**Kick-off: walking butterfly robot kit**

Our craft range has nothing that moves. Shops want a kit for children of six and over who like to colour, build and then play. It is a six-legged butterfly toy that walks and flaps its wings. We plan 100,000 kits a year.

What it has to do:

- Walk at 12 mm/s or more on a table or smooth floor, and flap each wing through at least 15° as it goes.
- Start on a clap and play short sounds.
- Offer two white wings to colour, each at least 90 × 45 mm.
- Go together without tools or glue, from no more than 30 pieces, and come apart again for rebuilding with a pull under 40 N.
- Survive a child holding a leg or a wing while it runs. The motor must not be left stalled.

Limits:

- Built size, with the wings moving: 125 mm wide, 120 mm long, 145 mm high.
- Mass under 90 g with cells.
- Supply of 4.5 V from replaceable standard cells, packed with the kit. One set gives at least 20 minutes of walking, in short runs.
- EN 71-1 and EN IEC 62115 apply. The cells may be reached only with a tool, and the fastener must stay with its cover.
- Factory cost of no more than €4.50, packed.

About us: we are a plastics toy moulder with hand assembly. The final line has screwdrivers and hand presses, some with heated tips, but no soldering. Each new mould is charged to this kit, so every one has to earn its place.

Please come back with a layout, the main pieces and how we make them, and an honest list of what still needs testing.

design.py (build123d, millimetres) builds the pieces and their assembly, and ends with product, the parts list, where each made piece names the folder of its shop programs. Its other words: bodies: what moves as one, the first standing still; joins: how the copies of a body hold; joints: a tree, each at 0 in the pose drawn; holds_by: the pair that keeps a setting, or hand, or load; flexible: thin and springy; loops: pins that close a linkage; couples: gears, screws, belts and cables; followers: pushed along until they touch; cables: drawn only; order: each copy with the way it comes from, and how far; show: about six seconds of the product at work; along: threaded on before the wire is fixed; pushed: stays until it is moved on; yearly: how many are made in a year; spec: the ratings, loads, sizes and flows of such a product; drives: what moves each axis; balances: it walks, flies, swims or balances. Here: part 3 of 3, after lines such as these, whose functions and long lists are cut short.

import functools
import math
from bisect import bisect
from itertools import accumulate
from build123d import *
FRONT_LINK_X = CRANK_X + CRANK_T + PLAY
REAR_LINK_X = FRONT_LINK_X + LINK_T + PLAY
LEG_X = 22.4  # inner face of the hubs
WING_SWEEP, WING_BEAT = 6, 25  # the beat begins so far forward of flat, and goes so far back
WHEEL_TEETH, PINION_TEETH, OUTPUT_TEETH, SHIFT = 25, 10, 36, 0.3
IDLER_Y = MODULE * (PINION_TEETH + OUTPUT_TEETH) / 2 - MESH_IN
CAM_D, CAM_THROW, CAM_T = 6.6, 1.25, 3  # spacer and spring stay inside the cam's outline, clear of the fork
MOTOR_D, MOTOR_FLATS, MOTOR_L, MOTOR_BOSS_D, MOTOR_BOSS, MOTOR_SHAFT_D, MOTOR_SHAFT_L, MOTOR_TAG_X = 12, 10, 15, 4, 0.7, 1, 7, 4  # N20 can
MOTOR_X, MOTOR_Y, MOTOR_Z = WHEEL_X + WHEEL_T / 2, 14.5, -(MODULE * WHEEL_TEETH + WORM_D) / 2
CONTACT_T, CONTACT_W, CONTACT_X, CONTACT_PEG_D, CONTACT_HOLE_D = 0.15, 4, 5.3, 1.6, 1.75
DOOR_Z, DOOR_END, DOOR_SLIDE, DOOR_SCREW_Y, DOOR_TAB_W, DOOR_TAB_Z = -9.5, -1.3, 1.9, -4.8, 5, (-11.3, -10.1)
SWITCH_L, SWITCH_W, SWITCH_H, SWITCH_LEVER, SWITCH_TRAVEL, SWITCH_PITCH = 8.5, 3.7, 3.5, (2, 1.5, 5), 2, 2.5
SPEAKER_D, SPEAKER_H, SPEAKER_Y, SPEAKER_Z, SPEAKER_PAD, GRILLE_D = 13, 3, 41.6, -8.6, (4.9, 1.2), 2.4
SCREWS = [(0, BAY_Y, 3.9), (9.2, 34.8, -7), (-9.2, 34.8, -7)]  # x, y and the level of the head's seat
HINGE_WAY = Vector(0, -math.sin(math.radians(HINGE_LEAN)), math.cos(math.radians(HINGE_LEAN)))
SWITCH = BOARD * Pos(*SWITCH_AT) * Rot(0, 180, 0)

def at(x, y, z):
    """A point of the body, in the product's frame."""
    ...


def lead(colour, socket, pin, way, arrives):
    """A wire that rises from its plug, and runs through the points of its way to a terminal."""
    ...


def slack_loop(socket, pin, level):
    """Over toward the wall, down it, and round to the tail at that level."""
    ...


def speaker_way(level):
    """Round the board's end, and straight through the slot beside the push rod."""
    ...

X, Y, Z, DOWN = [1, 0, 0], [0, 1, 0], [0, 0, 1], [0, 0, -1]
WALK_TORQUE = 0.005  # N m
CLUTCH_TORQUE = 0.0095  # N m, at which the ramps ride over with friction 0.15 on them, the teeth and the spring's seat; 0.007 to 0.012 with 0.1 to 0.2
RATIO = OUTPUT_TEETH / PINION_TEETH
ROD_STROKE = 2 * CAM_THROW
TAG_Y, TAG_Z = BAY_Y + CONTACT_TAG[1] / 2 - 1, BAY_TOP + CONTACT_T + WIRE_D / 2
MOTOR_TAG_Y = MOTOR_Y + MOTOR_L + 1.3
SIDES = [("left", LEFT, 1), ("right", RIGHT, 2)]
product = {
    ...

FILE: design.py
    "joints": [
        {"name": "crank", "type": "hinge", "on": "frame", "moves": "crank", "at": at(0, 0, 0), "axis": X},
        {"name": "idler", "type": "hinge", "on": "frame", "moves": "idler", "at": at(0, IDLER_Y, 0), "axis": X},
        {"name": "rotor", "type": "hinge", "on": "frame", "moves": "rotor", "at": at(MOTOR_X, MOTOR_Y, MOTOR_Z), "axis": [0, -1, 0]},
        {"name": "push rod", "type": "slide", "on": "frame", "moves": "push rod", "at": at(0, IDLER_Y, 0), "axis": [0, -1, 0], "range": [0, ROD_STROKE]},
        {"name": "switch", "type": "slide", "on": "frame", "moves": "switch", "at": list(SWITCH.position), "axis": [0, -1, 0], "range": [0, SWITCH_TRAVEL], "holds_by": ["Switch lever-1", "Switch body-1"]},
        *[joint for name, side, n in SIDES for joint in (
            {"name": f"{name} front leg", "type": "hinge", "on": "frame", "moves": f"{name} front leg", "at": side.at(LEG_X, side.front), "axis": X, "range": side.swing("front")},
            {"name": f"{name} middle leg", "type": "hinge", "on": "crank", "moves": f"{name} middle leg", "at": side.at(LEG_X, side.pin), "axis": X},
            {"name": f"{name} rear leg", "type": "hinge", "on": "frame", "moves": f"{name} rear leg", "at": side.at(LEG_X, side.rear), "axis": X, "range": side.swing("rear")},
            {"name": f"{name} front link", "type": "hinge", "on": f"{name} front leg", "moves": f"{name} front link", "at": side.at(FRONT_LINK_X, side.front_eye), "axis": X},
            {"name": f"{name} wing", "type": "hinge", "on": "frame", "moves": f"{name} wing", "at": list(side.hinge.position), "axis": list(HINGE_WAY * side.hand), "range": [0, WING_BEAT]},
        )],
    ],
    "loops": [
        {"between": ["push rod", "crank"], "type": "slot", "along": Z, "at": at(0, CAM_THROW, 0), "axis": X},
        *[loop for name, side, n in SIDES for loop in (
            {"between": [f"{name} front link", "crank"], "at": side.at(FRONT_LINK_X, side.pin), "axis": X},
            {"between": [f"{name} middle leg", f"{name} rear leg"], "at": side.at(REAR_LINK_X, side.rear_eye), "axis": X},
        )],
    ],
    "followers": [{"joint": f"{name} wing", "between": [f"{name.title()} wing seat-1", "Push rod-1"], "pushed": True} for name, side, n in SIDES],
    "couples": [
        {"follows": "idler", "drive": "crank", "ratio": -RATIO, "between": ["Compound gear-1", "Output gear-1"]},
        {"follows": "rotor", "drive": "idler", "ratio": WHEEL_TEETH, "between": ["Worm-1", "Compound gear-1"]},
    ],
    "drives": [{"joint": "crank", "by": ["Motor-1", "Motor shaft-1"], "rated": WALK_TORQUE, "peak": CLUTCH_TORQUE, "speed": 450}],
    "balances": True,
    # VCC: 4.5 V from three LR44 at socket J1 (red, black), through fuse F1, reverse guard Q3 and the slide switch, which is the stop.
    #   Motor, on Q1 and J2 (blue, yellow): 0.04 A walking, 0.09 A while the clutch slips, 0.15 A as it starts.
    #   Loudspeaker, on Q2, 68 ohm and J3 (white): 0.035 A at its peaks, half of that in the mean.
    # VDD: 2 mA from VCC through diode D2, for U1, the microphone and its amplifier Q4. C5 holds it above 2.2 V while the motor starts.
    # The leads are soldered to contacts, motor and loudspeaker before these are fitted. Each pair ends in a keyed plug; the loudspeaker's reaches only J3.
    "cables": [
        lead("red", "cells", 0, [(-8.2, 5.3, 1.9), (-9, 3.2, 3), (-9, -0.5, 3), (-9, -4.6, 2.9), (-8.6, -6.4, 3), (-7, -8.6, 3.3), (-CONTACT_X, TAG_Y, TAG_Z)], [0.3, -0.95, 0]),
        lead("black", "cells", 1, [(-8.3, 6.5, 2.2), (-9, 4, 3.7), (-9, -0.5, 3.8), (-9, -4.6, 3.7), (-8.4, -6.4, 3.9), (-5.8, -8.6, 4.2), (-2.6, -10.1, 3.7), (2.4, -10.3, 3.6), (CONTACT_X, TAG_Y, TAG_Z)], [0.7, -0.7, 0]),
        lead("yellow", "motor", 0, [*slack_loop("motor", 0, -4.4), (-11.6, 26, -4.6), (-9.4, 29.4, -4.5), (-6, 30.2, -4.5), (-2.8, 31, -5.3), (MOTOR_X - MOTOR_TAG_X - 0.15, MOTOR_TAG_Y, MOTOR_Z)], [0.8, 0, -0.6]),
        lead("blue", "motor", 1, [*slack_loop("motor", 1, -3.6), (-11.6, 26, -3.8), (-9.4, 29.4, -3.7), (-6, 30.2, -3.7), (0.7, 31.2, -4), (5.6, 31, -4.2), (MOTOR_X + MOTOR_TAG_X, MOTOR_TAG_Y, MOTOR_Z + 0.7)], DOWN),
        lead("white", "speaker", 0, [*slack_loop("speaker", 0, -2.8), *speaker_way(-2.8), (-4.7, 37.4, -4.9), (-SPEAKER_PAD[0], SPEAKER_Y - SPEAKER_PAD[1], SPEAKER_Z + 2.2)], [0, 0.95, -0.3]),
        lead("white", "speaker", 1, [*slack_loop("speaker", 1, -2), *speaker_way(-2), (-4.7, 37.4, -4), (-4.9, 40.4, -5.3), (-SPEAKER_PAD[0], SPEAKER_Y + SPEAKER_PAD[1], SPEAKER_Z + 2.2)], [0, 0.9, -0.4]),
    ],
    "order": [
        {"put": ["Lower housing-1"]},
        {"put": ["Door insert-1"], "from": Z, "travel": 30},
        {"put": ["Cell contact-1", "Cell contact-2"], "from": Z, "travel": 30},
        {"put": ["Loudspeaker-1"], "from": Z, "travel": 30},
        {"group": "motor", "steps": [{"put": ["Motor-1", "Motor shaft-1"]}, {"put": ["Worm-1"], "from": [0, -1, 0], "travel": 10}]},
        {"put": ["@motor"], "from": Z, "travel": 30},
        {"group": "board", "steps": [
            {"put": ["Circuit board-1"]},
            {"put": ["Switch body-1", "Switch lever-1"], "from": [-1, 0, 0], "travel": 8},
            {"put": ["Microphone-1"], "from": [-1, 0, 0], "travel": 8},
            {"put": ["Socket-1", "Socket-2", "Socket-3"], "from": [-1, 0, 0], "travel": 8},
        ]},
        {"put": ["@board"], "from": Z, "travel": 30},
        {"group": "idler", "steps": [{"put": ["Gear pin-1"]}, {"put": ["Compound gear-1"], "from": [-1, 0, 0], "travel": 15}]},
        {"group": "shaft", "steps": [
            {"put": ["Cross shaft-1"]},
            {"put": ["Crank-2"], "from": [-1, 0, 0], "travel": 8},
            {"put": ["Wing eccentric-1"], "from": X, "travel": 30},
            {"put": ["Clutch spring-1"], "from": X, "travel": 18},
            {"put": ["Output gear-1"], "from": X, "travel": 14},
            {"put": ["Clutch half-1"], "from": X, "travel": 12},
            {"put": ["Crank-1"], "from": X, "travel": 8},
        ]},
        {"group": "gear train", "steps": [{"put": ["@shaft"]}, {"put": ["@idler"], "from": Y, "travel": 10}]},
        {"put": ["@gear train"], "from": Z, "travel": 20},
        {"put": ["Plug-1", "Plug-2", "Plug-3"], "from": Z, "travel": 10},
        {"put": ["Push rod-1"], "from": Z, "travel": 15},
        {"put": ["Upper housing-1"], "from": Z, "travel": 25},
        {"put": [f"Housing screw-{k + 1}" for k in range(len(SCREWS))], "from": DOWN, "travel": 30},
        {"put": ["Hinge pin-1", "Hinge pin-2"], "from": list(HINGE_WAY), "travel": 12},
        *[{"put": [copy], "from": list(HINGE_WAY), "travel": 14} for copy in ("Right wing seat-1", "Left wing seat-1")],
        {"put": ["Wing keeper-1"], "from": Z, "travel": 30},
        {"put": ["Housing screw-4"], "from": Z, "travel": 30},
        *[{"put": [f"Cell-{k}"], "from": DOWN, "travel": 20} for k in (1, 3, 2)],
        {"group": "door", "steps": [{"put": ["Battery door-1"]}, {"put": ["Retaining washer-1"], "from": Z, "travel": 5}]},
        {"put": ["@door"], "path": [[0, DOOR_SLIDE, 0], [0, 0, -15]]},
        {"put": ["Door screw-1"], "from": DOWN, "travel": 12},  # it is pushed through its washer before the door goes on, and slides in with the door
        *[step for name, side, n in SIDES for step in (
            {"put": [f"Front link-{n}"], "from": [side.hand, 0, 0], "travel": 14},
            {"put": [f"{name.title()} rear link-1"], "from": [side.hand, 0, 0], "travel": 14},
            *[{"put": [copy], "from": [side.hand, 0, 0], "travel": 14} for copy in (f"Front leg-{n}", f"Hind leg-{2 * n - 1}", f"Hind leg-{2 * n}")],
            *[{"put": [f"Shoe-{3 * n - 2 + k}"], "from": list(-Plane(shoe).z_dir), "travel": 8} for k, shoe in enumerate(side.shoes)],
        )],
        {"put": ["Chest cover-1"], "from": [0, -1, 0], "travel": 10},
        {"put": ["Back cover-1"], "path": [[0, 0, 4], list(HINGE_WAY * 30)]},
        {"put": ["Right head half-1"], "path": [[-8, 0, 0], [0, 0, 15]]},
        {"put": ["Antenna pair-1"], "from": X, "travel": 20},
        {"put": ["Left head half-1"], "path": [[10, 0, 0], [0, -50, 0]]},
        {"put": ["Nose-1"], "from": [0, -1, 0], "travel": 10},
        *[{"put": [f"Wing-{n}"], "from": list(Plane(side.wing).x_dir), "travel": 10} for name, side, n in SIDES],
    ],
    "show": [{"move": {"crank": 2160}, "seconds": 6, "steady": True}],
    "spec": {"size": [None, 115, 125], "grams": 80, "volts": 4.5, "loads": [{"joint": "crank", "newton_metres": CLUTCH_TORQUE}]},
}
